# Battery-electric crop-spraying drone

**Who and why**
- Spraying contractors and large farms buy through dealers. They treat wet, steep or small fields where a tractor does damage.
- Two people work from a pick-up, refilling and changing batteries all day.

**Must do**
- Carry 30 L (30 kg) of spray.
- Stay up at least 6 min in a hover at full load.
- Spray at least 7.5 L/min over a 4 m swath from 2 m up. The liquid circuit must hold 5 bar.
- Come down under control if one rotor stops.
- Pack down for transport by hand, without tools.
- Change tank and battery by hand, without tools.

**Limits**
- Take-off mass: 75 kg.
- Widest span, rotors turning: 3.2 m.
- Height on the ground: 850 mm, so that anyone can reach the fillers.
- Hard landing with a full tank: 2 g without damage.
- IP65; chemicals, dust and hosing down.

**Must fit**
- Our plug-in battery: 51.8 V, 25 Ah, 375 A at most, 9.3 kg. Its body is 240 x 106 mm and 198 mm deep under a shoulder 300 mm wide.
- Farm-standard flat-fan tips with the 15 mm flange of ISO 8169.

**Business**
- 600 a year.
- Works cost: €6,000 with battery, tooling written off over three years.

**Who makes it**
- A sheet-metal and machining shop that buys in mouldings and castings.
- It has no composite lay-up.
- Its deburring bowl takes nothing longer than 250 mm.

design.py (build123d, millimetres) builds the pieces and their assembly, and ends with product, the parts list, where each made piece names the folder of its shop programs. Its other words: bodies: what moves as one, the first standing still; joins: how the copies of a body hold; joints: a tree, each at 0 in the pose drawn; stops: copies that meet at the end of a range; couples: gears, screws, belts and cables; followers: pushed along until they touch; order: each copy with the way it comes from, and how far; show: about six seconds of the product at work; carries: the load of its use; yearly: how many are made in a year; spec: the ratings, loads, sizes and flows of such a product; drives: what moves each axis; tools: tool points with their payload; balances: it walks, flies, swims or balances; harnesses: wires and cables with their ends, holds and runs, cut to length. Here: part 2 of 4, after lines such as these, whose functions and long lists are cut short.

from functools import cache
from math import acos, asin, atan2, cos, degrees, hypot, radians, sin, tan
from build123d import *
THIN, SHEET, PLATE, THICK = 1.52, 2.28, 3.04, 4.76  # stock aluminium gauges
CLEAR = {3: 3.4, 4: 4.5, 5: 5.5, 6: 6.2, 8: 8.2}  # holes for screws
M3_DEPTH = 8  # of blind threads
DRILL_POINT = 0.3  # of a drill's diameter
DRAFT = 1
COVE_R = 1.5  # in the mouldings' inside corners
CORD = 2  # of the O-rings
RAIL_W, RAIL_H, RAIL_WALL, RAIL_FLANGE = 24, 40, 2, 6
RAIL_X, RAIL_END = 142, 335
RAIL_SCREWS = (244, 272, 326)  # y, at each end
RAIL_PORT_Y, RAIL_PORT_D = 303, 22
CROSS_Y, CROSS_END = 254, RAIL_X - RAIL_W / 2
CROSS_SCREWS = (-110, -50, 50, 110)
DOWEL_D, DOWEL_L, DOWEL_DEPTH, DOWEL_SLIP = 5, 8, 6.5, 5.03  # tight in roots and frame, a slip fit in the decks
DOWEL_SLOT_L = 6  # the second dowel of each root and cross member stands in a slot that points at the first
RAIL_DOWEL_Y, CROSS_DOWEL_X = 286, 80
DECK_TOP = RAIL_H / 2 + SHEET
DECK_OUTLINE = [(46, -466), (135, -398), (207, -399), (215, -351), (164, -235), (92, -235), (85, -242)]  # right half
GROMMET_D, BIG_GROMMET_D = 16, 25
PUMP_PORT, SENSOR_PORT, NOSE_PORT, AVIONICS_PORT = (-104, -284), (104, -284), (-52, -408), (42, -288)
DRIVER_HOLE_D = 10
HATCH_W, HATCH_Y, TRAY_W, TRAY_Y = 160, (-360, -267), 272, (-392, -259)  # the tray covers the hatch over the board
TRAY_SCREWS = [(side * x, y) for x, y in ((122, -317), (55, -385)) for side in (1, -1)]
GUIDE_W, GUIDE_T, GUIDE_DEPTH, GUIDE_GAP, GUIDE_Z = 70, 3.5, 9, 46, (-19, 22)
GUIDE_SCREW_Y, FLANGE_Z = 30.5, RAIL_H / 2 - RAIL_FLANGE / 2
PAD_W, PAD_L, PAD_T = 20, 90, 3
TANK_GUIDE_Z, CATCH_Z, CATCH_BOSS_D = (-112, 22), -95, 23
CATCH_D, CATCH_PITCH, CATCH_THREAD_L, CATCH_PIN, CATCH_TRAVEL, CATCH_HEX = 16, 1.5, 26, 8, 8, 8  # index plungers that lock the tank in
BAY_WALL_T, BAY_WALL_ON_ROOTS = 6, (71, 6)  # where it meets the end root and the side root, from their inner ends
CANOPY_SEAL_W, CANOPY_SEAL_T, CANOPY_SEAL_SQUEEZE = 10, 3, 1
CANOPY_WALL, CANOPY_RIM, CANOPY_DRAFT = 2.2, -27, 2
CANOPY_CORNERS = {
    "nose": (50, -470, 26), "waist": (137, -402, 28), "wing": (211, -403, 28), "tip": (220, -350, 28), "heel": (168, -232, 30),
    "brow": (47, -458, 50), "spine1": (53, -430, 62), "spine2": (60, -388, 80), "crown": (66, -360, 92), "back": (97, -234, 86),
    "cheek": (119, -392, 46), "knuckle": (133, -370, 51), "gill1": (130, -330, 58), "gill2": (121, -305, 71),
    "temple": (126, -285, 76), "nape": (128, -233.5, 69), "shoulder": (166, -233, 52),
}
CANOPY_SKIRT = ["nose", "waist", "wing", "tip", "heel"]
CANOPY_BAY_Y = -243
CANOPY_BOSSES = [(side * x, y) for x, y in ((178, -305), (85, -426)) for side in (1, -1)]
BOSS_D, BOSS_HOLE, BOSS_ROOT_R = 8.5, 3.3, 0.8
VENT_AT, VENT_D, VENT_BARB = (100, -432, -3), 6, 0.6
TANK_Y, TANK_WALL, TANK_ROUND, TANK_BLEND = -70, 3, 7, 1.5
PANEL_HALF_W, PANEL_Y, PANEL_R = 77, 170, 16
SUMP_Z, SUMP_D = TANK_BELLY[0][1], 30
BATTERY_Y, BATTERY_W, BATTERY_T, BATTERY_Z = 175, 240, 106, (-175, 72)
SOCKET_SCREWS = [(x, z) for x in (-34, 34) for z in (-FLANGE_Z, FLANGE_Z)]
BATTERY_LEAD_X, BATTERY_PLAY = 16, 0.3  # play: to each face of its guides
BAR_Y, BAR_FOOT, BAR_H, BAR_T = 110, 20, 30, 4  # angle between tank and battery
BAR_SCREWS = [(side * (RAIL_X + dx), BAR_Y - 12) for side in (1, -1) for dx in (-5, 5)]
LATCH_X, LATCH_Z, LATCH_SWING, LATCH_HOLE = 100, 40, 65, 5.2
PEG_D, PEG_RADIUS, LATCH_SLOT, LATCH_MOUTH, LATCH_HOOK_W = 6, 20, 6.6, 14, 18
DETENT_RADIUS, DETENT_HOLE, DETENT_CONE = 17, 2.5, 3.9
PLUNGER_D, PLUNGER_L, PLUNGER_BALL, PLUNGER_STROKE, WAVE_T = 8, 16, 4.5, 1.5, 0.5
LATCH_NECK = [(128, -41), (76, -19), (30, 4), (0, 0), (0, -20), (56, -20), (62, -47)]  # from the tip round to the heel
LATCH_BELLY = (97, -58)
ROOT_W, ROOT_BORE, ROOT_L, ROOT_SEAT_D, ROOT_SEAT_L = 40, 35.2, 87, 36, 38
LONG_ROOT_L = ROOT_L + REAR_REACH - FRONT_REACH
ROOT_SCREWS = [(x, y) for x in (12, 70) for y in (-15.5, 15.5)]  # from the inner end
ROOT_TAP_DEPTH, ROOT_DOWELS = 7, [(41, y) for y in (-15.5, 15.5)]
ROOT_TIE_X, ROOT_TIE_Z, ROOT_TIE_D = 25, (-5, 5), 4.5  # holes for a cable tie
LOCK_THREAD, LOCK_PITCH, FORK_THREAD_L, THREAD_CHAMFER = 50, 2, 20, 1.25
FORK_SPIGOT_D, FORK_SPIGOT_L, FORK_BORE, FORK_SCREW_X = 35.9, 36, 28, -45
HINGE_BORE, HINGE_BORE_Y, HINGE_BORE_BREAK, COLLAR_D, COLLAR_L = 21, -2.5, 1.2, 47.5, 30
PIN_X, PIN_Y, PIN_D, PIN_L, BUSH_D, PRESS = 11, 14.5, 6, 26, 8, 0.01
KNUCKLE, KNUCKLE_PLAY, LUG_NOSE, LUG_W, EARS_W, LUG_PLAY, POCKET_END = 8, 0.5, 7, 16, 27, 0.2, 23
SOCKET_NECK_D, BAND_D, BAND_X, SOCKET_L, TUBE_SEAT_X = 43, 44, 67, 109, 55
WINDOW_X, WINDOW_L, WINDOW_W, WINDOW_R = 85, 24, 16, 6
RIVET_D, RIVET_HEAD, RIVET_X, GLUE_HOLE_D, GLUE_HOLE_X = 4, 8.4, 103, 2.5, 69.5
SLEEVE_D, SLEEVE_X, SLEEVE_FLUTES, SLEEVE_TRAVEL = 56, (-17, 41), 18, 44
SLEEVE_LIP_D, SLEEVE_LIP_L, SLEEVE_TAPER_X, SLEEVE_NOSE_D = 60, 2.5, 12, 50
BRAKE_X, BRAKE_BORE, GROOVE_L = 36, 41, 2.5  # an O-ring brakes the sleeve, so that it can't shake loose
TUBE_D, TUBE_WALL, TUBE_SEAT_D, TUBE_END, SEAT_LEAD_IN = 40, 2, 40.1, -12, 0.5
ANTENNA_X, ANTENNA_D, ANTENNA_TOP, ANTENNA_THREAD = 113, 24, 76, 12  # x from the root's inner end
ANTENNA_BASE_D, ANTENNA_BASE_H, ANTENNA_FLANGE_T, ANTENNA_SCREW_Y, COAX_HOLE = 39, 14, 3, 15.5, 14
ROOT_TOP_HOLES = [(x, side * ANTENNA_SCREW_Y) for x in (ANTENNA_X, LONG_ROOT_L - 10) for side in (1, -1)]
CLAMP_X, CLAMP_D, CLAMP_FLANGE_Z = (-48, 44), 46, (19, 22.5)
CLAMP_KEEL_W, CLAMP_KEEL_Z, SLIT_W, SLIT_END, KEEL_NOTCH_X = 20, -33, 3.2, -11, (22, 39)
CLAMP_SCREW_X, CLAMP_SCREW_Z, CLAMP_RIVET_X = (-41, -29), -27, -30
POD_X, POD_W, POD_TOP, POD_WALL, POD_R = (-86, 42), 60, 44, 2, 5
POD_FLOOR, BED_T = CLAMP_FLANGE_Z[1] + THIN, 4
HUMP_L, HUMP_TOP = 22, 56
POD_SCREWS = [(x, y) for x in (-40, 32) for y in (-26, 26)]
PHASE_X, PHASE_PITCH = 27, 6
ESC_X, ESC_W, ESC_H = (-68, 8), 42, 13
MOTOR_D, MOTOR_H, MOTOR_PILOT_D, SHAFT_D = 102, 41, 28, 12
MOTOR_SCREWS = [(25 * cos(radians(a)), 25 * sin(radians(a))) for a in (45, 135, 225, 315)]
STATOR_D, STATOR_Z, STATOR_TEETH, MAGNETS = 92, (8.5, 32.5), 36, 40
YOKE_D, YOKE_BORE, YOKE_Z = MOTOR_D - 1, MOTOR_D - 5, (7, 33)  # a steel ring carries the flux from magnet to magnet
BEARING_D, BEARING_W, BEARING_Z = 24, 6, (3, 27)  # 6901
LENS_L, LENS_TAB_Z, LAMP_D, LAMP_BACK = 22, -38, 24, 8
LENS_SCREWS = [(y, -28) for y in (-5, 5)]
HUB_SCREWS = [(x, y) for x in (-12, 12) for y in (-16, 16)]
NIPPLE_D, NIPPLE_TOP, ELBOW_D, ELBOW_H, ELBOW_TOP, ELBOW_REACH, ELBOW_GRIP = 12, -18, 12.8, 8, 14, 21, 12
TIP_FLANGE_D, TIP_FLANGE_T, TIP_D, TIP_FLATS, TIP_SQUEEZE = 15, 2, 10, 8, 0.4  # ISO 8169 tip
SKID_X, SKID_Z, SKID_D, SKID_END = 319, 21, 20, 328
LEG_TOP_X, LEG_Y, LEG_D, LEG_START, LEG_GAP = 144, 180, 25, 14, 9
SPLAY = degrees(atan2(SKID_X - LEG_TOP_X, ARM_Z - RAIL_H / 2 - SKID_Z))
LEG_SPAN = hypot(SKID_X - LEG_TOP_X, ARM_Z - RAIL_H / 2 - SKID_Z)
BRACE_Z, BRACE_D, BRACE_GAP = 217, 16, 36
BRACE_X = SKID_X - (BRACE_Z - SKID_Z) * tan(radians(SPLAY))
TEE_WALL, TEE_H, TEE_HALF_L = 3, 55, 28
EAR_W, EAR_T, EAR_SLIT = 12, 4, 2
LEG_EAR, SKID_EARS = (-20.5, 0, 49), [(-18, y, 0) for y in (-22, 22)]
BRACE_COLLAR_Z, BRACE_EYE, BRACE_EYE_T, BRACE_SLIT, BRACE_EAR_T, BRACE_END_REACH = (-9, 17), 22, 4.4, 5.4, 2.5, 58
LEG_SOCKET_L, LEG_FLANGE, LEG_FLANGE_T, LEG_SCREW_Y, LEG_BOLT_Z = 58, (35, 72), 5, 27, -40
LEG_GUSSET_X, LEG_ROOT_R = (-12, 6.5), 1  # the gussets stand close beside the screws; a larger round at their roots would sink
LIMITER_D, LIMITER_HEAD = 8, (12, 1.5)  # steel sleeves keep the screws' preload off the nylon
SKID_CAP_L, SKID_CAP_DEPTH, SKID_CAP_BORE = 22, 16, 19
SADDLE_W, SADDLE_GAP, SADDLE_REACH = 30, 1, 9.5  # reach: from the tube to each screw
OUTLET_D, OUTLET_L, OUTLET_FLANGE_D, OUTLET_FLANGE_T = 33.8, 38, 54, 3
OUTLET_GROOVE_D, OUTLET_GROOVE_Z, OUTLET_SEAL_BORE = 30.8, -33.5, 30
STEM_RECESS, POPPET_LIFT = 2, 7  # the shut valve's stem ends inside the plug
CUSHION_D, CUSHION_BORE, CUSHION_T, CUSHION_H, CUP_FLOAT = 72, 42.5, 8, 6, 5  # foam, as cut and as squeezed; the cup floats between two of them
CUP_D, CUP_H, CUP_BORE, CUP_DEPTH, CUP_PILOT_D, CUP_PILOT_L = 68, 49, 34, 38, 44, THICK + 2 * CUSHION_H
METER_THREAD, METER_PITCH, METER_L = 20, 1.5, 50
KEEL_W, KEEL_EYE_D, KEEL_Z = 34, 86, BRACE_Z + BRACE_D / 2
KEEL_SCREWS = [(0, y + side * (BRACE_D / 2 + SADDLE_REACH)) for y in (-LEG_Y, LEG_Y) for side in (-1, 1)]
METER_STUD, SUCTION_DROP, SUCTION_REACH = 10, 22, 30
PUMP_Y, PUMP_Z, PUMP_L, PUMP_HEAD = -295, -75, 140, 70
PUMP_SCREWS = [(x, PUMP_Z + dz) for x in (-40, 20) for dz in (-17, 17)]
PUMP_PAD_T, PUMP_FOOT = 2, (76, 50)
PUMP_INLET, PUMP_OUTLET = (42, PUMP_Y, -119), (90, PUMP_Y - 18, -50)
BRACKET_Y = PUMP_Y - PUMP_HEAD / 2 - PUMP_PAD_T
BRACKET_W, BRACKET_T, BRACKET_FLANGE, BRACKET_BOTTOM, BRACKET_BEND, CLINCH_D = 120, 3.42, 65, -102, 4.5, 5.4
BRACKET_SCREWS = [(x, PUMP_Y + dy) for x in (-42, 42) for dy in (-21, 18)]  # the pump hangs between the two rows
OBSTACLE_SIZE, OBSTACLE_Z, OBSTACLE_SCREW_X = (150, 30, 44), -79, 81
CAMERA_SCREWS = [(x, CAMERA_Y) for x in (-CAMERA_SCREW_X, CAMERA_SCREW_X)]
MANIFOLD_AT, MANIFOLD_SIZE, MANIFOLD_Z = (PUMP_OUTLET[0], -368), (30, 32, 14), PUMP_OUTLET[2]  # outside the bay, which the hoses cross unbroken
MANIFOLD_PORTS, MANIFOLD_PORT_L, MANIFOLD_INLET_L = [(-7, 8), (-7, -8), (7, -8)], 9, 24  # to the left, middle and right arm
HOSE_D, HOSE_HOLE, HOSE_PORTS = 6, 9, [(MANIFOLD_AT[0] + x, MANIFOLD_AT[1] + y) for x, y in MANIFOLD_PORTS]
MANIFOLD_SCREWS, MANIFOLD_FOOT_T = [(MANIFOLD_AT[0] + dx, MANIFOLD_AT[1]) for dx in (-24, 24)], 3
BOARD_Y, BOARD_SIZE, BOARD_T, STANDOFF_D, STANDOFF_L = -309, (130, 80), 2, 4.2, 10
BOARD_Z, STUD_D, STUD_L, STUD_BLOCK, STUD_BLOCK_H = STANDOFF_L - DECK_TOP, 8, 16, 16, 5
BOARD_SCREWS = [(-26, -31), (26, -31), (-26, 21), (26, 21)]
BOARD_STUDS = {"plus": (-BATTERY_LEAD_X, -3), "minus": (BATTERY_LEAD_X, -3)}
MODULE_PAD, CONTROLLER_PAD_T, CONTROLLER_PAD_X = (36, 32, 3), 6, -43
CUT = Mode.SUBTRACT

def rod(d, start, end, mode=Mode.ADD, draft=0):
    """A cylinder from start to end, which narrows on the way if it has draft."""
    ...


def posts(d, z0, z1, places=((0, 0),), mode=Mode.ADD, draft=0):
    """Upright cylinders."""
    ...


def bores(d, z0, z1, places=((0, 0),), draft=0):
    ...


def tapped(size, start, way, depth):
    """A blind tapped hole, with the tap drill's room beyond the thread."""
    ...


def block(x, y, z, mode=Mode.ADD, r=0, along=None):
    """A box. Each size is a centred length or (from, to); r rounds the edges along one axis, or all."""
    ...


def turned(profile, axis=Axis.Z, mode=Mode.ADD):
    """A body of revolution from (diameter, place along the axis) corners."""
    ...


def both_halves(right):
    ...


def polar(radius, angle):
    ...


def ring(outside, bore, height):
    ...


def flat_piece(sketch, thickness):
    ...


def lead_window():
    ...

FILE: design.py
def pod_floor_outline():
    with BuildSketch() as outline:
        with Locations((sum(POD_X) / 2, 0)):
            RectangleRounded(POD_X[1] - POD_X[0], POD_W, POD_R)
        add(lead_window(), mode=CUT)
        with Locations(*POD_SCREWS):
            Circle(CLEAR[3] / 2, mode=CUT)
    return outline.sketch


def make_pod_floor():
    return flat_piece(pod_floor_outline(), THIN)


def housing_form(inset=0):
    (back, front), hump = POD_X, POD_X[0] + HUMP_L - inset
    with BuildPart() as form:
        with BuildSketch(Plane.XY.offset(POD_FLOOR)):
            with Locations(((back + front) / 2, 0)):
                RectangleRounded(front - back - 2 * inset, POD_W - 2 * inset, POD_R - inset)
        extrude(amount=HUMP_TOP - inset - POD_FLOOR, taper=2)
        with BuildSketch(Plane.XZ) as motor_bed:
            Polygon((hump + 3, POD_TOP - inset), (front, POD_TOP - inset), (front, HUMP_TOP), (hump, HUMP_TOP), align=None)
            fillet(motor_bed.vertices().group_by(Axis.Y)[0].sort_by(Axis.X)[0], 1.5 + inset)
        extrude(amount=POD_W, both=True, mode=CUT)
        fillet(form.faces().sort_by(Axis.Z)[-1].edges(), 3 - inset)
    return form.part


def make_controller_housing(drilled=True):
    with BuildPart() as housing:
        add(housing_form())
        add(housing_form(POD_WALL), mode=CUT)
        with BuildPart():
            posts(6.5, POD_FLOOR, POD_TOP, POD_SCREWS, draft=-1.5)
            with BuildSketch(Plane.XY.offset(POD_TOP)):  # ribs lead each motor screw's load into the side wall
                for x, y in MOTOR_SCREWS:
                    SlotCenterPoint((x, 2 * y), (x, y), 12)
            extrude(amount=-BED_T, taper=3)
            add(housing_form(POD_WALL / 2), mode=Mode.INTERSECT)
        bores(MOTOR_PILOT_D + 0.3, POD_TOP, POD_TOP - POD_WALL, draft=2)
        bores(CLEAR[4] + 0.3, POD_TOP, POD_TOP - BED_T, MOTOR_SCREWS, draft=2)
        with BuildSketch(Plane.XY.offset(POD_TOP)):
            with Locations((PHASE_X - 1, 0)):
                RectangleRounded(13, 3 * PHASE_PITCH + 4, 3)
        extrude(amount=-POD_WALL, taper=2, mode=CUT)
        if drilled:
            for x, y in POD_SCREWS:
                tapped(3, (x, y, POD_FLOOR), (0, 0, 1), M3_DEPTH)
    return housing.part


def make_lens():
    with BuildPart() as lens:
        turned([(0, -5), (TUBE_D - 1.2, -5), (TUBE_D - 0.5, -4), (TUBE_D - 0.3, 0), (CLAMP_D, 0), (CLAMP_D - 0.2, 2.5), (TUBE_D + 2, 3),
                (TUBE_D + 1, LENS_L - 5), (TUBE_D - 7, LENS_L), (0, LENS_L)], Axis.X)
        with BuildSketch(Plane.YZ):
            with Locations((0, LENS_TAB_Z / 2)):
                RectangleRounded(CLAMP_KEEL_W + 2, -LENS_TAB_Z, 4)
        extrude(amount=8, taper=DRAFT)
        with BuildSketch(Plane.YZ.offset(8)):
            with Locations((0, LENS_TAB_Z / 2 + 2.5)):
                RectangleRounded(CLAMP_KEEL_W - 2, -LENS_TAB_Z, 2)
            Circle(TUBE_D / 2 + 1, mode=CUT)
            Rectangle(1.6, -2 * LENS_TAB_Z, mode=CUT)  # rib between the screws
        extrude(amount=-5, taper=DRAFT, mode=CUT)
        for k in range(8):  # prisms
            y, z = polar(TUBE_D / 2 + 0.5, 45 * k + 22.5)
            rod(4.4, (2, y, z), (LENS_L - 7, y, z), draft=2)
        turned([(0, -5), (TUBE_D - 3.4, -5), (TUBE_D - 4, LENS_L - 6), (TUBE_D - 9, LENS_L - 2.5), (LAMP_D + 0.2, LENS_L - 2.5), (LAMP_D + 0.1, LENS_L), (0, LENS_L)], Axis.X, CUT)
        for y, z in LENS_SCREWS:
            rod(CLEAR[3], (0, y, z), (3, y, z), CUT)
    return lens.part


# ---- Arm root and folding joint
def root_section():
    with BuildSketch() as section:
        RectangleRounded(ROOT_W, ROOT_W, 2)
        Circle(ROOT_BORE / 2, mode=CUT)
    return section.sketch


def make_arm_root(length=ROOT_L):
    fork_screw_x = length + FORK_THREAD_L + FORK_SCREW_X
    with BuildPart() as root:
        extrude(Plane.YZ * root_section(), amount=length)
        rod(ROOT_SEAT_D, (length, 0, 0), (length - ROOT_SEAT_L, 0, 0), CUT)
        rod(ROOT_SEAT_D + 2 * SEAT_LEAD_IN, (length, 0, 0), (length - 2, 0, 0), CUT, draft=45)
        for side in (1, -1):
            bores(DOWEL_D, side * ROOT_W / 2, side * (ROOT_W / 2 - DOWEL_DEPTH), ROOT_DOWELS)
        for x, y in ROOT_SCREWS:
            for side in (1, -1):
                tapped(4, (x, y, side * ROOT_W / 2), (0, 0, -side), ROOT_TAP_DEPTH)
        rod(CLEAR[4], (fork_screw_x, -ROOT_W, 0), (fork_screw_x, ROOT_W, 0), CUT)
        for z in ROOT_TIE_Z:
            rod(ROOT_TIE_D, (ROOT_TIE_X, -ROOT_W, z), (ROOT_TIE_X, ROOT_W, z), CUT)
        if length > ANTENNA_X:
            bores(COAX_HOLE, 0, ROOT_W, [(ANTENNA_X, 0)])
            for x, y in ROOT_TOP_HOLES:
                tapped(3, (x, y, ROOT_W / 2), (0, 0, -1), ROOT_TAP_DEPTH)
    return root.part


def make_long_arm_root():
    return make_arm_root(LONG_ROOT_L)


FORK_START, EAR_END = -FORK_THREAD_L - FORK_SPIGOT_L, PIN_X + KNUCKLE + 0.5
FORK_OUTSIDE = [
    (FORK_SPIGOT_D - 1.6, FORK_START), (FORK_SPIGOT_D, FORK_START + 0.8), (FORK_SPIGOT_D, -FORK_THREAD_L),
    (LOCK_THREAD - 2 * THREAD_CHAMFER, -FORK_THREAD_L), (LOCK_THREAD, THREAD_CHAMFER - FORK_THREAD_L),
    (LOCK_THREAD, -THREAD_CHAMFER), (COLLAR_D, 0), (COLLAR_D, EAR_END),
]
FORK_INSIDE = [(FORK_BORE + 3, FORK_START), (FORK_BORE, FORK_START + 1.5), (FORK_BORE, -14), (HINGE_BORE, -9), (0, DRILL_POINT * HINGE_BORE - 9)]
SOCKET_OUTSIDE = [
    (BAND_D, 0), (COLLAR_D, PIN_X + 2), (COLLAR_D, COLLAR_L), (SOCKET_NECK_D, COLLAR_L), (SOCKET_NECK_D, BAND_X - 2),
    (BAND_D, BAND_X), (BAND_D, SOCKET_L - 0.5), (BAND_D - 1, SOCKET_L),
]
SOCKET_INSIDE = [
    (0, 25 - DRILL_POINT * HINGE_BORE), (HINGE_BORE, 25), (TUBE_D - 2 * TUBE_WALL, 33), (TUBE_D - 2 * TUBE_WALL, TUBE_SEAT_X),
    (TUBE_SEAT_D, TUBE_SEAT_X), (TUBE_SEAT_D, SOCKET_L - 0.5), (TUBE_SEAT_D + 1, SOCKET_L),
]
SLEEVE_RELIEF = (2, 6)
SLEEVE_INSIDE = [
    (LOCK_THREAD, SLEEVE_X[0]), (LOCK_THREAD, SLEEVE_RELIEF[0]), (LOCK_THREAD + 0.4, SLEEVE_RELIEF[0]), (LOCK_THREAD + 0.4, SLEEVE_RELIEF[1]),
    (COLLAR_D + 0.3, SLEEVE_RELIEF[1]), (COLLAR_D + 0.3, COLLAR_L), (BAND_D + 1.2, COLLAR_L), (BAND_D + 0.3, COLLAR_L + 1.2), (BAND_D + 0.3, SLEEVE_X[1]),
]
SLEEVE_OUTSIDE = [(SLEEVE_NOSE_D, SLEEVE_X[1]), (SLEEVE_D, SLEEVE_TAPER_X), (SLEEVE_D, SLEEVE_X[0] + SLEEVE_LIP_L)]


def lead_passage(end):
    """The way for leads and hose beside the knuckle, from the hinge face to end, with its mouth chamfered."""
    rod(HINGE_BORE, (0, HINGE_BORE_Y, 0), (end, HINGE_BORE_Y, 0), CUT)
    rod(HINGE_BORE + 2 * HINGE_BORE_BREAK, (0, HINGE_BORE_Y, 0), (2 * end / abs(end), HINGE_BORE_Y, 0), CUT, draft=45)


def make_hinge_fork():
    with BuildPart() as fork:
        turned([*FORK_OUTSIDE, (0, EAR_END), *FORK_INSIDE[::-1]], Axis.X)
        with BuildSketch():  # the ears are round about the pin
            Rectangle(EAR_END + 1, 2 * LOCK_THREAD, align=(Align.MIN, Align.CENTER))
            SlotCenterPoint((0, PIN_Y), (PIN_X, PIN_Y), 2 * KNUCKLE, mode=CUT)
        extrude(amount=LOCK_THREAD, both=True, mode=CUT)
        for z in (LUG_W + LUG_PLAY, (EARS_W / 2, LOCK_THREAD), (-LOCK_THREAD, -EARS_W / 2)):
            block((0, EAR_END + 1), 2 * LOCK_THREAD, z, CUT)
        lead_passage(FORK_INSIDE[2][1])
        bores(PIN_D - PRESS, -EARS_W, EARS_W, [(PIN_X, PIN_Y)])
        rod(4, (FORK_SCREW_X, -ROOT_W, 0), (FORK_SCREW_X, ROOT_W, 0), CUT)
    return fork.part


POCKET_FLOOR = PIN_Y - KNUCKLE - KNUCKLE_PLAY


def ear_pockets():
    """Beside the lug, in x and z."""
    with BuildSketch() as pockets:
        with Locations(*[(POCKET_END - 16, side * (LUG_W / 2 + 11)) for side in (1, -1)]):
            RectangleRounded(32, 22, 3)
    return pockets.sketch


def make_hinge_socket():
    with BuildPart() as socket:
        turned([(0, 0), *SOCKET_OUTSIDE, *SOCKET_INSIDE[::-1]], Axis.X)
        lead_passage(SOCKET_INSIDE[2][1])
        with Locations(Plane.YZ.offset(BRAKE_X - GROOVE_L / 2).location):
            add(ring(COLLAR_D, BRAKE_BORE + 0.1, GROOVE_L), mode=CUT)
        extrude(Plane.XZ.offset(-POCKET_FLOOR) * ear_pockets(), amount=COLLAR_D, dir=(0, 1, 0), mode=CUT)
        block((0, PIN_X - LUG_NOSE), (POCKET_FLOOR, COLLAR_D), COLLAR_D, CUT)
        bores(BUSH_D, -LUG_W, LUG_W, [(PIN_X, PIN_Y)])
        with BuildSketch(Plane.XZ):
            with Locations((WINDOW_X, 0)):
                RectangleRounded(WINDOW_L, WINDOW_W, WINDOW_R)
            with Locations((RIVET_X, 0)):
                Circle(RIVET_D / 2 + 0.05)
            with Locations((GLUE_HOLE_X, 0)):
                Circle(GLUE_HOLE_D / 2)
        extrude(amount=BAND_D, both=True, mode=CUT)
    return socket.part


def sleeve_section():
    with BuildSketch() as section:
        Circle(SLEEVE_LIP_D / 2)
        with PolarLocations(SLEEVE_D / 2 + 1.5, SLEEVE_FLUTES):
            Circle(2.5, mode=CUT)
        Circle(BAND_D / 2 - 1, mode=CUT)
    return section.sketch


def make_lock_sleeve():
    start, end = SLEEVE_X
    with BuildPart() as sleeve:
        extrude(Plane.YZ.offset(start) * sleeve_section(), amount=end - start)
        turned([(0, start), *SLEEVE_INSIDE, (0, end)], Axis.X, CUT)
        turned([*SLEEVE_OUTSIDE, (SLEEVE_LIP_D + 1, start + SLEEVE_LIP_L), (SLEEVE_LIP_D + 1, end)], Axis.X, CUT)
    return sleeve.part


ANTENNA_BASE = [(ANTENNA_BASE_D, 0), (ANTENNA_BASE_D, ANTENNA_FLANGE_T), (ANTENNA_D + 1, ANTENNA_FLANGE_T), (ANTENNA_D + 1, ANTENNA_BASE_H - 0.5), (ANTENNA_D, ANTENNA_BASE_H)]


def make_antenna_base():
    with BuildPart() as base:
        turned([(ANTENNA_THREAD, 0), *ANTENNA_BASE, (ANTENNA_THREAD, ANTENNA_BASE_H)])
        bores(CLEAR[3], 0, ANTENNA_FLANGE_T, [(0, -ANTENNA_SCREW_Y), (0, ANTENNA_SCREW_Y)])
    return base.part


# ---- Frame
def rail_section():
    with BuildSketch() as section:
        RectangleRounded(RAIL_W, RAIL_H, 1)
        RectangleRounded(RAIL_W - 2 * RAIL_WALL, RAIL_H - 2 * RAIL_FLANGE, 2, mode=CUT)
    return section.sketch


GUIDE_SCREW_ROWS = [(TANK_Y, FLANGE_Z), (TANK_Y, -FLANGE_Z), (BATTERY_Y, FLANGE_Z)]


def rail_threads():
    """Size, x, y and face (1 on top) of the holes tapped through a rail's flanges."""
    decks = [(4, 0, end * y, face) for y in RAIL_SCREWS for end in (1, -1) for face in (1, -1)]
    legs = [(5, LEG_TOP_X - RAIL_X, end * LEG_Y + dy, -1) for end in (1, -1) for dy in (-LEG_SCREW_Y, LEG_SCREW_Y)]
    return decks + legs + [(4, x - RAIL_X, y, 1) for x, y in BAR_SCREWS if x > 0]


def make_right_rail():
    with BuildPart() as rail:
        extrude(Plane.XZ * rail_section(), amount=RAIL_END, both=True)
        for size, x, y, face in rail_threads():
            bores(size, 0, face * RAIL_H, [(x, y)])
        for side in (1, -1):
            rod(RAIL_PORT_D, (0, side * RAIL_PORT_Y, 0), (-RAIL_W, side * RAIL_PORT_Y, 0), CUT)
            bores(DOWEL_D, -RAIL_H, RAIL_H, [(0, side * RAIL_DOWEL_Y)])
            for y, z in GUIDE_SCREW_ROWS:
                tapped(3, (-RAIL_W / 2, y + side * GUIDE_SCREW_Y, z), (1, 0, 0), M3_DEPTH)
    return rail.part


def make_left_rail():
    return mirror(make_right_rail(), Plane.YZ)


def make_cross_member():
    with BuildPart() as member:
        extrude(Plane.YZ * rail_section(), amount=CROSS_END, both=True)
        bores(4, -RAIL_H, RAIL_H, [(x, 0) for x in CROSS_SCREWS])
        bores(DOWEL_D, -RAIL_H, RAIL_H, [(-CROSS_DOWEL_X, 0), (CROSS_DOWEL_X, 0)])
        for side in (1, -1):
            rod(GROMMET_D, (side * BATTERY_LEAD_X, -RAIL_W, 0), (side * BATTERY_LEAD_X, RAIL_W, 0), CUT)
        for x, z in SOCKET_SCREWS:
            tapped(3, (x, RAIL_W / 2, z), (0, -1, 0), M3_DEPTH)
    return member.part


def round_holes(d, places):
    with Locations(*places):
        Circle(d / 2, mode=CUT)


def upper_deck_outline():
    with BuildSketch() as deck:
        Polygon(*both_halves(DECK_OUTLINE), align=None)
        fillet(deck.vertices(), 4)
        round_holes(CLEAR[4], DECK_SCREWS + CANOPY_BOSSES)
        round_holes(GROMMET_D, [NOSE_PORT])
        round_holes(CLINCH_D, TRAY_SCREWS)
        round_holes(DRIVER_HOLE_D, CAMERA_SCREWS)
        with Locations((0, sum(HATCH_Y) / 2)):
            RectangleRounded(HATCH_W, HATCH_Y[1] - HATCH_Y[0], 12, mode=CUT)
    return deck.sketch


def tray_outline():
    with BuildSketch() as tray:
        with Locations((0, sum(TRAY_Y) / 2)):
            RectangleRounded(TRAY_W, TRAY_Y[1] - TRAY_Y[0], 8)
        round_holes(CLEAR[4], TRAY_SCREWS)
        round_holes(BIG_GROMMET_D, [AVIONICS_PORT])
    return tray.sketch


def lower_deck_outline():
    with BuildSketch() as deck:
        Polygon(*both_halves(DECK_OUTLINE), align=None)
        fillet(deck.vertices(), 4)
        round_holes(CLEAR[4], DECK_SCREWS + BRACKET_SCREWS + CAMERA_SCREWS)
        round_holes(CLINCH_D, MANIFOLD_SCREWS)
        round_holes(HOSE_HOLE, HOSE_PORTS)
        round_holes(DRIVER_HOLE_D, CANOPY_BOSSES)
        round_holes(GROMMET_D, [NOSE_PORT, PUMP_PORT, SENSOR_PORT])
        round_holes(STANDOFF_D, [(x, BOARD_Y + y) for x, y in BOARD_SCREWS])
    return deck.sketch


def dowel_slots():
    with BuildSketch() as slots:
        with Locations(*DECK_SLOTS):
            SlotOverall(DOWEL_SLOT_L, DOWEL_SLIP)
    return slots.sketch


def make_deck(outline):
    """Dowels carry the arms' bending as shear into the decks, across the slots; the screws only clamp."""
    with BuildPart() as deck:
        extrude(outline, amount=SHEET, dir=(0, 0, 1))
        bores(DOWEL_SLIP, 0, SHEET, DECK_DOWEL_HOLES)
        extrude(dowel_slots(), amount=SHEET, mode=CUT)
    return deck.part


def make_upper_deck():
    return make_deck(upper_deck_outline())


def make_lower_deck():
    return make_deck(lower_deck_outline())


def make_tray():
    return flat_piece(tray_outline(), SHEET)


def guide_channel(heights, screw_heights):
    (low, high), middle = heights, sum(heights) / 2
    with BuildPart() as guide:
        with BuildSketch(Plane.YZ):
            with Locations((0, middle)):
                RectangleRounded(GUIDE_W, high - low, 3)
        extrude(amount=-GUIDE_T, taper=DRAFT)
        for side in (1, -1):  # ribs with a lead-in
            for depth, thickness, lead_in in ((GUIDE_T, 3, 1), (GUIDE_DEPTH, 2.8, 6)):
                with BuildSketch(Plane.YZ.offset(-depth)):
                    with Locations((side * (GUIDE_GAP + 3) / 2, middle)):
                        Rectangle(thickness, high - low - 2 * lead_in)
            loft(ruled=True)
            for z in screw_heights:
                rod(CLEAR[3], (0, side * GUIDE_SCREW_Y, z), (-GUIDE_T, side * GUIDE_SCREW_Y, z), CUT)
    return guide.part


def make_bay_guide():
    return guide_channel(GUIDE_Z, [FLANGE_Z])


def make_tank_guide(drilled=True):
    back, low, high = CATCH_THREAD_L - GUIDE_T, TANK_GUIDE_Z[0] + 3, -RAIL_H / 2 - 0.1
    with BuildPart() as guide:
        add(guide_channel(TANK_GUIDE_Z, [FLANGE_Z, -FLANGE_Z]))
        for side in (1, -1):  # knees that bear under the rail
            for x, thickness, bottom, top in ((0, 3, low, high), (back, 2.4, high - 12, high - 0.25)):
                with BuildSketch(Plane.YZ.offset(x)):
                    with Locations((side * 17, (bottom + top) / 2)):
                        Rectangle(thickness, top - bottom)
            loft(ruled=True)
        rod(CATCH_BOSS_D, (0, 0, CATCH_Z), (back, 0, CATCH_Z), draft=0.6)
        roots = [edge for side in guide.faces().sort_by(SortBy.AREA)[-2:] for wire in side.inner_wires() for edge in wire.edges()]
        fillet([edge for edge in roots if edge.length > CATCH_BOSS_D], COVE_R)  # along ribs and knees, and round the boss
        rod(CATCH_D - CATCH_PITCH - 0.2, (back, 0, CATCH_Z), (-GUIDE_T, 0, CATCH_Z), CUT, draft=0.6)
        if drilled:
            rod(CATCH_D, (back, 0, CATCH_Z), (-GUIDE_T, 0, CATCH_Z), CUT)
    return guide.part


def sponge_strip(length, mitres):
    """Closed-cell profile as high as the bay, along x; each mitre shifts its end along x as y grows."""
    half, (start, end) = BAY_WALL_T / 2, (tan(radians(mitre)) * BAY_WALL_T / 2 for mitre in mitres)
    with BuildPart() as strip:
        with BuildSketch():
            Polygon((-start, -half), (length - end, -half), (length + end, half), (start, half), align=None)
        extrude(amount=RAIL_H / 2, both=True)
    return strip.part


def make_bay_wall():
    return sponge_strip(BAY_WALL_RUN.length, BAY_WALL_MITRES)


def make_bay_corner():
    return sponge_strip(BAY_CORNER_L, BAY_CORNER_MITRES)

def make_canopy_gasket():
    """Stuck on the upper deck; its edge presses into the canopy's skirt all round, above the notches."""
    heel_y, inset = CANOPY_CORNERS["heel"][1], CANOPY_WALL - CANOPY_SEAL_SQUEEZE
    skirt = [*[CANOPY_CORNERS[name][:2] for name in CANOPY_SKIRT], (PANEL_HALF_W + heel_y - CANOPY_BAY_Y + 0.7, heel_y), (PANEL_HALF_W, CANOPY_BAY_Y - 0.7)]
    with BuildPart() as gasket:
        for amount, mode in ((inset, Mode.ADD), (inset + CANOPY_SEAL_W, CUT)):
            with BuildSketch():
                Polygon(*both_halves(skirt), align=None)
                offset(amount=-amount, kind=Kind.INTERSECTION)
            extrude(amount=CANOPY_SEAL_T, mode=mode)
        bores(9, 0, CANOPY_SEAL_T, DECK_SCREWS)
        bores(BOSS_D + 1, 0, CANOPY_SEAL_T, CANOPY_BOSSES)
    return gasket.part


def make_rail_pad():
    with BuildPart() as pad:
        block(PAD_W, PAD_L, (0, PAD_T), r=3, along=Axis.Z)
    return pad.part


def make_module_pad(thickness=MODULE_PAD[2]):
    with BuildPart() as pad:
        block(*MODULE_PAD[:2], (0, thickness), r=3, along=Axis.Z)
    return pad.part


def make_controller_pad():
    """Holds the speed controller in its housing while the phases are soldered, then presses it on the pod's floor."""
    return make_module_pad(CONTROLLER_PAD_T)


LATCH_STOP = polar(PEG_RADIUS, 90 + LATCH_SWING + 2 * degrees(asin((LATCH_HOOK_W + DOWEL_D) / (4 * PEG_RADIUS))))  # the open hook meets this pin
LATCH_DETENTS = [polar(DETENT_RADIUS, -angle) for angle in (0, LATCH_SWING)]


def make_latch_bar():
    length, foot = 2 * RAIL_X + RAIL_W, RAIL_H / 2
    with BuildPart() as bar:
        block(length, (BAR_Y - BAR_FOOT, BAR_Y), (foot, foot + BAR_T))
        block(length, (BAR_Y - BAR_T, BAR_Y), (foot, foot + BAR_H))
        bores(CLEAR[4], foot, foot + BAR_T, BAR_SCREWS)
        for side in (1, -1):
            for d, (x, z) in ((LATCH_HOLE, (0, 0)), (DOWEL_D, LATCH_STOP), (PLUNGER_D, LATCH_DETENTS[0])):
                rod(d, (side * (LATCH_X + x), BAR_Y, LATCH_Z + z), (side * (LATCH_X + x), BAR_Y - BAR_T, LATCH_Z + z), CUT)
    return bar.part


def latch_outline():
    """The slot is an arc about the pivot, so the peg can't push the latch open; it flares outward at its far end."""
    mouth = 90 - LATCH_SWING
    with BuildSketch() as latch:
        with BuildLine():
            Polyline(*LATCH_NECK)
            ThreePointArc(LATCH_NECK[-1], LATCH_BELLY, LATCH_NECK[0])
        make_face()
        fillet(latch.vertices().sort_by(Axis.X)[-4:], 2)
        Circle(13)
        SlotArc(Edge.make_circle(PEG_RADIUS, start_angle=5, end_angle=90), LATCH_HOOK_W)
        SlotArc(Edge.make_circle(PEG_RADIUS, start_angle=mouth, end_angle=90), LATCH_SLOT, mode=CUT)
        with Locations(Rot(0, 0, mouth) * Pos(PEG_RADIUS, 0)):
            Polygon((0, -LATCH_SLOT / 2), (10, -LATCH_MOUTH / 2), (10, LATCH_MOUTH / 2), (0, LATCH_SLOT / 2), align=None, mode=CUT)
        Circle(LATCH_HOLE / 2, mode=CUT)
    return latch.sketch


def make_battery_latch():
    with BuildPart() as latch:
        extrude(latch_outline(), amount=THICK, dir=(0, 0, 1))
        bores(DETENT_HOLE, 0, THICK, LATCH_DETENTS)
        for face, inside in ((0, 1), (THICK, THICK - 1)):  # countersunk on both faces, so that it serves on either side
            bores(DETENT_CONE, face, inside, LATCH_DETENTS, draft=45)
    return latch.part


def bracket_web():
    """The upright part of the pump bracket, in x and z."""
    with BuildSketch() as web:
        with Locations((0, BRACKET_BOTTOM)):
            Rectangle(BRACKET_W, -DECK_TOP - BRACKET_T - BRACKET_BEND - BRACKET_BOTTOM, align=(Align.CENTER, Align.MIN))
        fillet(web.vertices().group_by(Axis.Y)[0], 5)
        with Locations((0, OBSTACLE_Z)):
            SlotCenterToCenter(2 * OBSTACLE_SCREW_X, 14)
        round_holes(CLEAR[4], PUMP_SCREWS)
        round_holes(CLINCH_D, [(side * OBSTACLE_SCREW_X, OBSTACLE_Z) for side in (1, -1)])
    return web.sketch


def make_pump_bracket():
    outside = BRACKET_BEND + BRACKET_T
    with BuildPart() as bracket:
        extrude(Plane.XZ.offset(-BRACKET_Y) * bracket_web(), amount=BRACKET_T)
        with BuildSketch(Plane.YZ):
            with Locations((BRACKET_Y + BRACKET_BEND, -DECK_TOP - outside)):
                Circle(outside)
                Circle(BRACKET_BEND, mode=CUT)
                Rectangle(outside, outside, align=(Align.MAX, Align.MIN), mode=Mode.INTERSECT)
        extrude(amount=BRACKET_W / 2, both=True)
        block(BRACKET_W, (BRACKET_Y + BRACKET_BEND, BRACKET_Y + BRACKET_FLANGE), (-DECK_TOP - BRACKET_T, -DECK_TOP))
        bores(CLINCH_D, -DECK_TOP - BRACKET_T, -DECK_TOP, BRACKET_SCREWS)
    return bracket.part


PUMP_FOOT_X = sum(x for x, _ in PUMP_SCREWS) / len(PUMP_SCREWS)
PUMP_PAD_HOLES = [(x - PUMP_FOOT_X, z - PUMP_Z) for x, z in PUMP_SCREWS]


def make_pump_pad():
    with BuildPart() as pad:
        block(*PUMP_FOOT, (0, PUMP_PAD_T), r=3, along=Axis.Z)
        bores(CLEAR[4], 0, PUMP_PAD_T, PUMP_PAD_HOLES)
    return pad.part


def make_distribution_board():
    with BuildPart() as board:
        block(*BOARD_SIZE, (0, BOARD_T))
        bores(3.2, 0, BOARD_T, BOARD_SCREWS)
        bores(CLEAR[STUD_D], 0, BOARD_T, BOARD_STUDS.values())
    return board.part


# ---- Tank outlet and its coupling
OUTLET_OUTSIDE = [
    (OUTLET_D - 2, -OUTLET_L), (OUTLET_D, 2 - OUTLET_L), (OUTLET_D, -OUTLET_FLANGE_T), (OUTLET_FLANGE_D, -OUTLET_FLANGE_T),
    (OUTLET_FLANGE_D, 0), (SUMP_D, 0), (SUMP_D, TANK_WALL),
]
CUP_OUTSIDE = [(CUP_PILOT_D - 1, 0), (CUP_PILOT_D, 0.5), (CUP_PILOT_D, CUP_PILOT_L), (CUP_D, CUP_PILOT_L), (CUP_D, CUP_H - 0.5), (CUP_D - 1, CUP_H)]
CUP_INSIDE = [(CUP_D - 4, CUP_H), (CUP_BORE + 2, CUP_H - 14), (CUP_BORE, CUP_H - 17), (CUP_BORE, CUP_H - CUP_DEPTH)]  # funnel, lead-in, sealing bore
CUP_SEAL_SEAT = [(METER_THREAD + 5, 0), (METER_THREAD + 5, 0.8 * CORD)]


def make_tank_outlet():
    with BuildPart() as outlet:
        turned([(METER_THREAD, -OUTLET_L), *OUTLET_OUTSIDE, (METER_THREAD, TANK_WALL)])
        with Locations((0, 0, OUTLET_GROOVE_Z - GROOVE_L / 2)):
            add(ring(OUTLET_D + 1, OUTLET_GROOVE_D, GROOVE_L), mode=CUT)
    return outlet.part


def make_coupling_cup():
    with BuildPart() as cup:
        turned([*CUP_OUTSIDE, *CUP_INSIDE, (METER_THREAD, CUP_H - CUP_DEPTH), (METER_THREAD, CUP_SEAL_SEAT[1][1]), *CUP_SEAL_SEAT[::-1]])
    return cup.part


def make_cup_cushion():
    return ring(CUSHION_D, CUSHION_BORE, CUSHION_T)


def keel_outline():
    with BuildSketch() as keel:
        RectangleRounded(KEEL_W, 2 * KEEL_SCREWS[-1][1] + 16, 6)
        with Locations((0, TANK_Y)):
            Circle(KEEL_EYE_D / 2)
        round_holes(CUP_PILOT_D + 2 * CUP_FLOAT, [(0, TANK_Y)])
    return keel.sketch


def make_keel():
    with BuildPart() as keel:
        extrude(keel_outline(), amount=THICK)
        bores(4, 0, THICK, KEEL_SCREWS)
    return keel.part


# ---- Landing gear: z runs up the leg, -x toward the aircraft's middle
def make_skid_tee(drilled=True):
    outside = LEG_D + 2 * TEE_WALL
    with BuildPart() as tee:
        turned([(0, 0), (SKID_D + 2, 0), (outside, LEG_START - 2), (outside, TEE_H), (0, TEE_H)])
        rod(SKID_D + 2 * TEE_WALL, (0, -TEE_HALF_L, 0), (0, TEE_HALF_L, 0))
        for (x, y, z), turn in ((LEG_EAR, 90), *[(ear, 0) for ear in SKID_EARS]):  # slit ears
            with BuildSketch(Plane.YZ):
                with Locations((y, z)):
                    RectangleRounded(EAR_W - 1, 2 * EAR_T + EAR_SLIT + 0.3, 1, rotation=turn)
            extrude(amount=x - EAR_W / 2, taper=0.6)
            with BuildSketch(Plane.YZ.offset(-4)):
                with Locations((y, z)):
                    Rectangle(3 * EAR_W if turn else EAR_W + 4, EAR_SLIT, rotation=turn)
            extrude(amount=x - EAR_W, taper=-0.6, mode=CUT)
        for core in skid_tee_cores():
            add(core, mode=CUT)
        if drilled:
            turned([(0, LEG_START - DRILL_POINT * LEG_D), (LEG_D, LEG_START), (LEG_D, TEE_H), (0, TEE_H)], mode=CUT)
            rod(SKID_D, (0, -TEE_HALF_L, 0), (0, TEE_HALF_L, 0), CUT)
            for place in TEE_SCREWS:
                with Locations(place):
                    Cylinder(CLEAR[4] / 2, 2 * EAR_W, mode=CUT)
    return tee.part


def skid_tee_cores():
    """The three tapered bores as moulded: leg, and skid from each end."""
    with BuildPart() as leg:
        turned([(0, 4), (15, 4), (LEG_D - 4, LEG_START), (LEG_D - 1.2, LEG_START), (LEG_D - 0.3, TEE_H), (0, TEE_H)])
    with BuildPart() as skid:
        rod(SKID_D - 0.3, (0, TEE_HALF_L, 0), (0, 0, 0), draft=0.6)
    return leg.part, skid.part, Rot(0, 0, 180) * skid.part


def brace_collar_section(bridge=0):
    """The slit is wider than the brace's eye, so that the bolt squeezes the leg. As extruded, a bridge closes it."""
    with BuildSketch() as section:
        Circle(LEG_D / 2 + TEE_WALL)
        Rectangle(BRACE_EYE + EAR_W / 2 + bridge, BRACE_SLIT + 2 * BRACE_EAR_T, align=(Align.MAX, Align.CENTER))
        Circle(LEG_D / 2, mode=CUT)
        Rectangle(BRACE_EYE + EAR_W / 2, BRACE_SLIT, align=(Align.MAX, Align.CENTER), mode=CUT)
    return section.sketch


def make_brace_collar():
    low, high = BRACE_COLLAR_Z
    with BuildPart() as collar:
        extrude(Pos(0, 0, low) * brace_collar_section(), amount=high - low)
        with Locations(BRACE_BOLT):
            Cylinder(CLEAR[4] / 2, LEG_D, mode=CUT)
    return collar.part


def brace_end_core():
    with BuildPart() as core:
        posts(BRACE_D + 0.1, BRACE_GAP, BRACE_END_REACH, draft=-0.6)
    return core.part


def make_brace_end():
    """z runs along the brace, from the leg's axis."""
    outside = BRACE_D + 2 * TEE_WALL
    with BuildPart() as end:
        turned([(0, BRACE_GAP - 3.5), (outside, BRACE_GAP - 2.5), (outside, BRACE_END_REACH), (0, BRACE_END_REACH)])
        with BuildSketch(Plane.XZ):
            with Locations((0, BRACE_EYE)):
                Circle(EAR_W / 2 + 1)
                Rectangle(EAR_W + 2, BRACE_GAP - BRACE_EYE, align=(Align.CENTER, Align.MIN))
                Circle(CLEAR[4] / 2, mode=CUT)
        extrude(amount=BRACE_EYE_T / 2, both=True)
        add(brace_end_core(), mode=CUT)
    return end.part


def make_leg_socket(drilled=True):
    with BuildPart() as socket:
        posts(LEG_D + 2 * TEE_WALL, -LEG_SOCKET_L, 8, draft=-0.65)
        for x in LEG_GUSSET_X:
            for z, thickness, length in ((5, 3.4, LEG_FLANGE[1] - 3), (-48, 2.3, 14)):
                with BuildSketch(Plane.XY.offset(z)):
                    with Locations((x, 0)):
                        Rectangle(thickness, length)
            loft(ruled=True)
        split(bisect_by=RAIL_FACE, keep=Keep.BOTTOM)
        for depth in (0, LEG_FLANGE_T):
            with BuildSketch(Plane((0, 0, -depth / cos(radians(SPLAY))), RAIL_FACE.x_dir, RAIL_FACE.z_dir)):
                RectangleRounded(LEG_FLANGE[0] - depth / 10, LEG_FLANGE[1] - depth / 10, 4)
        loft(ruled=True)
        on_tube = [edge for edge in socket.faces().filter_by(GeomType.CONE).edges() if edge.geom_type not in (GeomType.LINE, GeomType.CIRCLE)]
        roots = socket.edges(Select.NEW) + on_tube
        fillet([edge for edge in socket.edges() if edge in roots and edge.length > LEG_FLANGE_T], LEG_ROOT_R)  # between flange, tube and gussets
        turned([(0, -LEG_SOCKET_L), (LEG_D + 1.2, -LEG_SOCKET_L), (LEG_D + 0.1, -LEG_GAP), (LEG_D - 1.4, -LEG_GAP), (LEG_D + 0.1, 3 - LEG_GAP), (LEG_D + 0.5, 8), (0, 8)], mode=CUT)
        if drilled:
            rod(CLEAR[4], (-LEG_D, 0, LEG_BOLT_Z), (LEG_D, 0, LEG_BOLT_Z), CUT)
            for y in (-LEG_SCREW_Y, LEG_SCREW_Y):
                rod(LIMITER_D, (0, y, 0), Vector(0, y, 0) - RAIL_FACE.z_dir * LEG_FLANGE_T, CUT)
    return socket.part


def make_skid_cap():
    with BuildPart() as cap:
        turned([(0, 0), (2 * SKID_Z - 3, 0), (2 * SKID_Z, 2), (2 * SKID_Z, SKID_CAP_L - 8), (SKID_D + 6, SKID_CAP_L), (SKID_D + 0.6, SKID_CAP_L),
                (SKID_CAP_BORE, SKID_CAP_L - 1.5), (SKID_CAP_BORE, SKID_CAP_L - SKID_CAP_DEPTH), (0, SKID_CAP_L - SKID_CAP_DEPTH)])
    return cap.part


def saddle_section(tube):
    """Its feet stop short of what it is screwed to, so that the screws squeeze the tube."""
    foot = SADDLE_GAP - tube / 2
    with BuildSketch() as section:
        with Locations((0, foot)):
            Rectangle(tube + 2 * SADDLE_REACH + 12, TEE_WALL, align=(Align.CENTER, Align.MIN))
        for d, mode in ((tube + 2 * TEE_WALL, Mode.ADD), (tube, CUT)):
            Circle(d / 2, mode=mode)
            Rectangle(d, tube, align=(Align.CENTER, Align.MAX), mode=mode)
        split(bisect_by=Plane.ZX.offset(foot))
    return section.sketch


def make_saddle(tube):
    with BuildPart() as saddle:
        extrude(saddle_section(tube), amount=SADDLE_W / 2, both=True)
        for x in (-tube / 2 - SADDLE_REACH, tube / 2 + SADDLE_REACH):
            rod(CLEAR[4], (x, 0, 0), (x, -tube, 0), CUT)
    return saddle.part


def make_keel_saddle():
    return make_saddle(BRACE_D)


def make_aerial_saddle():
    return make_saddle(LEG_D)


# ---- Bought: carbon tubes, cut and drilled to order
def tube_length(reach):
    return reach + TUBE_END - TUBE_SEAT_X


def make_arm_tube(reach):
    with BuildPart() as tube:
        rod(TUBE_D, (TUBE_SEAT_X - reach, 0, 0), (TUBE_END, 0, 0))
        rod(TUBE_D - 2 * TUBE_WALL, (-reach, 0, 0), (0, 0, 0), CUT)
        rod(RIVET_D + 0.1, (RIVET_X - reach, -TUBE_D, 0), (RIVET_X - reach, TUBE_D, 0), CUT)
        rod(RIVET_D + 0.1, (CLAMP_RIVET_X, 0, 0), (CLAMP_RIVET_X, TUBE_D, 0), CUT)
    return tube.part


def make_leg():
    with BuildPart() as leg:
        posts(LEG_D, LEG_START, LEG_SPAN - LEG_GAP)
        bores(LEG_D - 4, 0, LEG_SPAN)
        rod(CLEAR[4], (-LEG_D, 0, LEG_SPAN + LEG_BOLT_Z), (LEG_D, 0, LEG_SPAN + LEG_BOLT_Z), CUT)
    return leg.part


def make_brace():
    with BuildPart() as brace:
        rod(BRACE_D, (BRACE_GAP - BRACE_X, 0, 0), (BRACE_X - BRACE_GAP, 0, 0))
        rod(BRACE_D - 4, (-BRACE_X, 0, 0), (BRACE_X, 0, 0), CUT)
    return brace.part


# ---- Bought: rotor motor
def make_motor_base():
    lower, upper = BEARING_Z
    with BuildPart() as base:
        turned([(BEARING_D, -POD_WALL), (MOTOR_PILOT_D, -POD_WALL), (MOTOR_PILOT_D, 0), (STATOR_D - 4, 0), (MOTOR_D - 6, 6), (MOTOR_D - 9, 6),
                (STATOR_D - 6, 2), (32, 2), (32, upper + BEARING_W), (BEARING_D, upper + BEARING_W), (BEARING_D, upper),
                (BEARING_D - 3, upper), (BEARING_D - 3, lower + BEARING_W), (BEARING_D, lower + BEARING_W)])
        posts(9, 0, 8, MOTOR_SCREWS)
        bores(4, 0, 8, MOTOR_SCREWS)
    return base.part


def make_stator_core():
    with BuildPart() as core:
        with BuildSketch(Plane.XY.offset(STATOR_Z[0])):
            Circle(34)
            Circle(30, mode=CUT)
            Circle(19)
            with PolarLocations(24, 6):
                Rectangle(14, 4)
            with PolarLocations(STATOR_D / 2, STATOR_TEETH):
                Rectangle(13, 3, align=(Align.MAX, Align.CENTER))
            Circle(16, mode=CUT)
        extrude(amount=STATOR_Z[1] - STATOR_Z[0])
    return core.part


def make_stator_winding():
    low, high = STATOR_Z
    with BuildPart() as winding:
        with Locations((0, 0, (low + high) / 2)):
            with PolarLocations(39.5, STATOR_TEETH):
                Box(10, 5.6, high - low + 5)
                Box(10, 3, high - low, mode=CUT)
        turned([(66, low - 3), (72, low - 3), (72, low - 1), (66, low - 1)])
    return winding.part


def make_motor_bell():
    shaft, top_bearing = SHAFT_D - 0.04, BEARING_Z[1] + BEARING_W
    with BuildPart() as bell:
        turned([(0, 1), (SHAFT_D + 3, 1), (SHAFT_D + 3, BEARING_Z[0] - 0.05), (shaft, BEARING_Z[0] - 0.05), (shaft, top_bearing), (SHAFT_D + 3, top_bearing),
                (SHAFT_D + 3, top_bearing + 1), (50, top_bearing + 1), (54, MOTOR_H - 2), (MOTOR_D - 7, MOTOR_H - 4), (YOKE_BORE, YOKE_Z[1]),
                (YOKE_D, YOKE_Z[1]), (YOKE_D, MOTOR_H - 10), (MOTOR_D, MOTOR_H - 10), (MOTOR_D, MOTOR_H - 2.5), (MOTOR_D - 30, MOTOR_H),
                (shaft, MOTOR_H), (shaft, MOTOR_H + 2.5), (shaft - 1, MOTOR_H + 3), (0, MOTOR_H + 3)])
        with Locations((0, 0, MOTOR_H - 6)):  # cooling slots
            with PolarLocations(MOTOR_D / 2, 20):
                Box(12, 11, 2.5, mode=CUT)
        bores(4, top_bearing, MOTOR_H, HUB_SCREWS)
    return bell.part


def make_rotor_yoke():
    with BuildPart() as yoke:
        posts(YOKE_D, *YOKE_Z)
        bores(YOKE_BORE, *YOKE_Z)
    return yoke.part


def make_magnet_ring():
    with BuildPart() as magnets:
        with BuildSketch(Plane.XY.offset(STATOR_Z[0])):
            Circle(YOKE_BORE / 2)
            Circle(STATOR_D / 2 + 0.5, mode=CUT)
            with PolarLocations(STATOR_D / 2 + 1, MAGNETS):
                Rectangle(2, 1.2, mode=CUT)
        extrude(amount=STATOR_Z[1] - STATOR_Z[0])
    return magnets.part


def make_speed_controller():
    with BuildPart() as controller:
        block(ESC_X, ESC_W, (0, ESC_H), r=2, along=Axis.Z)
        for side in (1, -1):  # capacitors, under the housing's hump
            rod(12, (ESC_X[0] - 5, side * 10, 1), (ESC_X[0] - 5, side * 10, 26))
    return controller.part


def make_arm_lamp():
    with BuildPart() as lamp:
        turned([(0, LAMP_BACK), (LAMP_D + 6, LAMP_BACK), (LAMP_D + 6, LENS_L - 2.5), (LAMP_D, LENS_L - 2.5), (LAMP_D, LENS_L + 0.5),
                (LAMP_D - 3, LENS_L + 0.5), (LAMP_D - 9, LENS_L - 2), (12, LENS_L - 2), (12, LENS_L + 2), (0, LENS_L + 2)], Axis.X)
        fillet(lamp.faces().sort_by(Axis.X)[-1].edges(), 3.5)
    return lamp.part


# ---- Bought: spray circuit
def make_hose_elbow():
    """A banjo: it stays in line with the arm while a key through the lead window tightens its hollow bolt."""
    with BuildPart() as elbow:
        posts(ELBOW_D - 0.8, 0, ELBOW_TOP)
        rod(ELBOW_D - 1.8, (0, 0, ELBOW_H), (2.5 - ELBOW_REACH, 0, ELBOW_H))
        rod(10, (0, 0, ELBOW_H), (-ELBOW_REACH, 0, ELBOW_H))  # release collar
        bores(6.1, 0, ELBOW_TOP)
        bores(8.6, ELBOW_H - 3, ELBOW_H + 3)
        rod(4, (0, 0, ELBOW_H), (-ELBOW_REACH, 0, ELBOW_H), CUT)
    return elbow.part


def make_elbow_bolt():
    with BuildPart() as bolt:
        with Locations((0, 0, ELBOW_TOP)):
            add(make_screw(6, ELBOW_TOP + ELBOW_GRIP))
        bores(3.4, -ELBOW_GRIP, ELBOW_H)
        rod(3.2, (-4, 0, ELBOW_H), (4, 0, ELBOW_H), CUT)
    return bolt.part


def make_spray_tip():
    with BuildPart() as tip:
        turned([(1, -7), (TIP_D - 2, -7), (TIP_D, -5), (TIP_D, 0), (TIP_FLANGE_D, 0), (TIP_FLANGE_D, TIP_FLANGE_T), (6, TIP_FLANGE_T), (5, -3), (1, -5)])
        with BuildSketch(Plane.YZ):
            Polygon((-1, -7), (1, -7), (0, -5.4), align=None)
        extrude(amount=TIP_D, both=True, mode=CUT)
        for side in (1, -1):
            block(TIP_D, (side * TIP_FLATS / 2, side * TIP_D), (-7, 0), CUT)
    return tip.part


def make_pump():
    (in_x, _, in_z), (out_x, out_y, out_z) = (Vector(port) - Vector(0, PUMP_Y, PUMP_Z) for port in (PUMP_INLET, PUMP_OUTLET))
    half, elbow_x = PUMP_L / 2, in_x + 15
    with BuildPart() as pump:
        turned([(0, -half), (50, -half), (56, 3 - half), (56, 8), (0, 8)], Axis.X)
        block((8, 40), PUMP_HEAD - 8, PUMP_HEAD - 8, r=12, along=Axis.X)
        block((40, half), PUMP_HEAD - 2, PUMP_HEAD, r=10, along=Axis.X)
        block((PUMP_FOOT_X - PUMP_FOOT[0] / 2, PUMP_FOOT_X + PUMP_FOOT[0] / 2), (-PUMP_HEAD / 2, -24), PUMP_FOOT[1], r=3, along=Axis.Y)
        rod(16, (elbow_x, 0, 0), (elbow_x, 0, in_z))
        rod(20, (elbow_x + 9, 0, in_z), (in_x, 0, in_z))
        rod(13, (half, 0, out_z), (out_x, 0, out_z))
        rod(15, (out_x, 8, out_z), (out_x, out_y, out_z))
        turned([(0, -62), (8.1, -62), (8.1, -55), (31, -55), (31, -5), (8.1, -5), (8.1, 12), (40, 12), (40, 36), (0, 36)], Axis.X, CUT)
        bores(3, 0, -PUMP_HEAD, [(24, 0)])  # vent behind the diaphragm
        rod(6, (elbow_x + 4, 0, in_z), (in_x, 0, in_z), CUT)
        rod(7, (elbow_x, 0, out_z + 5), (elbow_x, 0, in_z), CUT)
        rod(5, (elbow_x, 0, out_z), (out_x, 0, out_z), CUT)
        rod(6, (out_x, 4, out_z), (out_x, out_y, out_z), CUT)
        for x, z in PUMP_SCREWS:
            rod(4, (x, -PUMP_HEAD / 2, z - PUMP_Z), (x, 8 - PUMP_HEAD / 2, z - PUMP_Z), CUT)
    return pump.part


def make_pump_rotor():
    with BuildPart() as rotor:
        turned([(0, -61.9), (8, -61.9), (8, -54.9), (30, -54.9), (30, -5.1), (8, -5.1), (8, 30), (0, 30)], Axis.X)
        rod(30, (18, 0, 2.5), (30, 0, 2.5))  # eccentric that works the diaphragm
    return rotor.part


def make_manifold():
    (width, length, height), top = MANIFOLD_SIZE, -DECK_TOP - MANIFOLD_Z
    with BuildPart() as manifold:
        block(width, length, height, r=4, along=Axis.Z)
        for side in (1, -1):  # legs and feet
            block((side * width / 2, side * (width / 2 + 3)), 10, (-height / 2, top))
            block((side * width / 2, side * (width - 1)), 10, (top - MANIFOLD_FOOT_T, top))
        rod(height - 1, (0, 0, 0), (0, MANIFOLD_INLET_L, 0))
        posts(12, 0, MANIFOLD_PORT_L, MANIFOLD_PORTS)
        block(width - 8, length - 8, 6, CUT)
        rod(5, (0, 0, 0), (0, MANIFOLD_INLET_L, 0), CUT)
        bores(4, 0, MANIFOLD_PORT_L, MANIFOLD_PORTS)
        bores(CLEAR[4], 0, top, [(x - MANIFOLD_AT[0], 0) for x, _ in MANIFOLD_SCREWS])
    return manifold.part


STEM_END = STEM_RECESS + POPPET_LIFT - OUTLET_L


def make_outlet_valve():
    """Strainer on a poppet cartridge, drawn open: its stem stands on the pin in the cup. A key unscrews it downward for cleaning."""
    with BuildPart() as valve:
        turned([(13, -OUTLET_L), (METER_THREAD, -OUTLET_L), (METER_THREAD, TANK_WALL), (18, TANK_WALL), (18, 30), (0, 30), (0, 28), (16, 28), (16, 5), (13, 5)])
        with BuildSketch(Plane.XY.offset(-OUTLET_L)):
            RegularPolygon(7, 6, major_radius=False)
        extrude(amount=6, mode=CUT)
        with Locations((0, 0, 15)):
            with PolarLocations(9, 12):
                Box(6, 1.5, 22, mode=CUT)
        posts(5, STEM_END, 29)
        posts(14, 5 + POPPET_LIFT, 7 + POPPET_LIFT)
    return valve.part


def make_valve_opener():
    with BuildPart() as opener:
        add(ring(CUP_BORE + 0.08, CUP_BORE - 5, 5))
        chamfer(opener.edges().group_by(Axis.Z)[0], 0.5)
        block(CUP_BORE - 3, 3, (0, 3))
        posts(4, 0, (SUMP * Pos(0, 0, STEM_END)).position.Z - CUP_FLOOR.position.Z)
    return opener.part


def make_flow_meter():
    with BuildPart() as meter:
        turned([(12, METER_STUD), (METER_THREAD, METER_STUD), (METER_THREAD, 0), (CUP_D, 0), (CUP_D, -3), (36, -3), (36, -METER_L), (METER_THREAD, -METER_L), (METER_THREAD, 12 - METER_L), (12, 12 - METER_L)])
        block(30, (-26, -12), (-40, -10), r=3, along=Axis.Y)
    return meter.part


def make_suction_tee():
    with BuildPart() as tee:
        with BuildSketch():
            RegularPolygon(12, 6, major_radius=False)
        extrude(amount=-6)
        posts(METER_THREAD, 0, 10)
        posts(17, -SUCTION_DROP, 0)
        rod(21, (0, -SUCTION_REACH, -SUCTION_DROP), (0, SUCTION_REACH, -SUCTION_DROP))
        bores(9, -SUCTION_DROP, 10)
        rod(6, (0, -SUCTION_REACH, -SUCTION_DROP), (0, SUCTION_REACH, -SUCTION_DROP), CUT)
    return tee.part


def make_o_ring(bore):
    with BuildPart() as seal:
        Torus((bore + CORD) / 2, CORD / 2)
    return seal.part


def make_breather(wall):
    """Its barb snaps behind the wall."""
    with BuildPart() as breather:
        turned([(0, -wall - 5), (VENT_D - 2, -wall - 4), (VENT_D + 2 * VENT_BARB, -wall), (VENT_D, -wall), (VENT_D, 0), (VENT_D + 2, 0), (VENT_D + 1, 1), (0, 1)])
    return breather.part
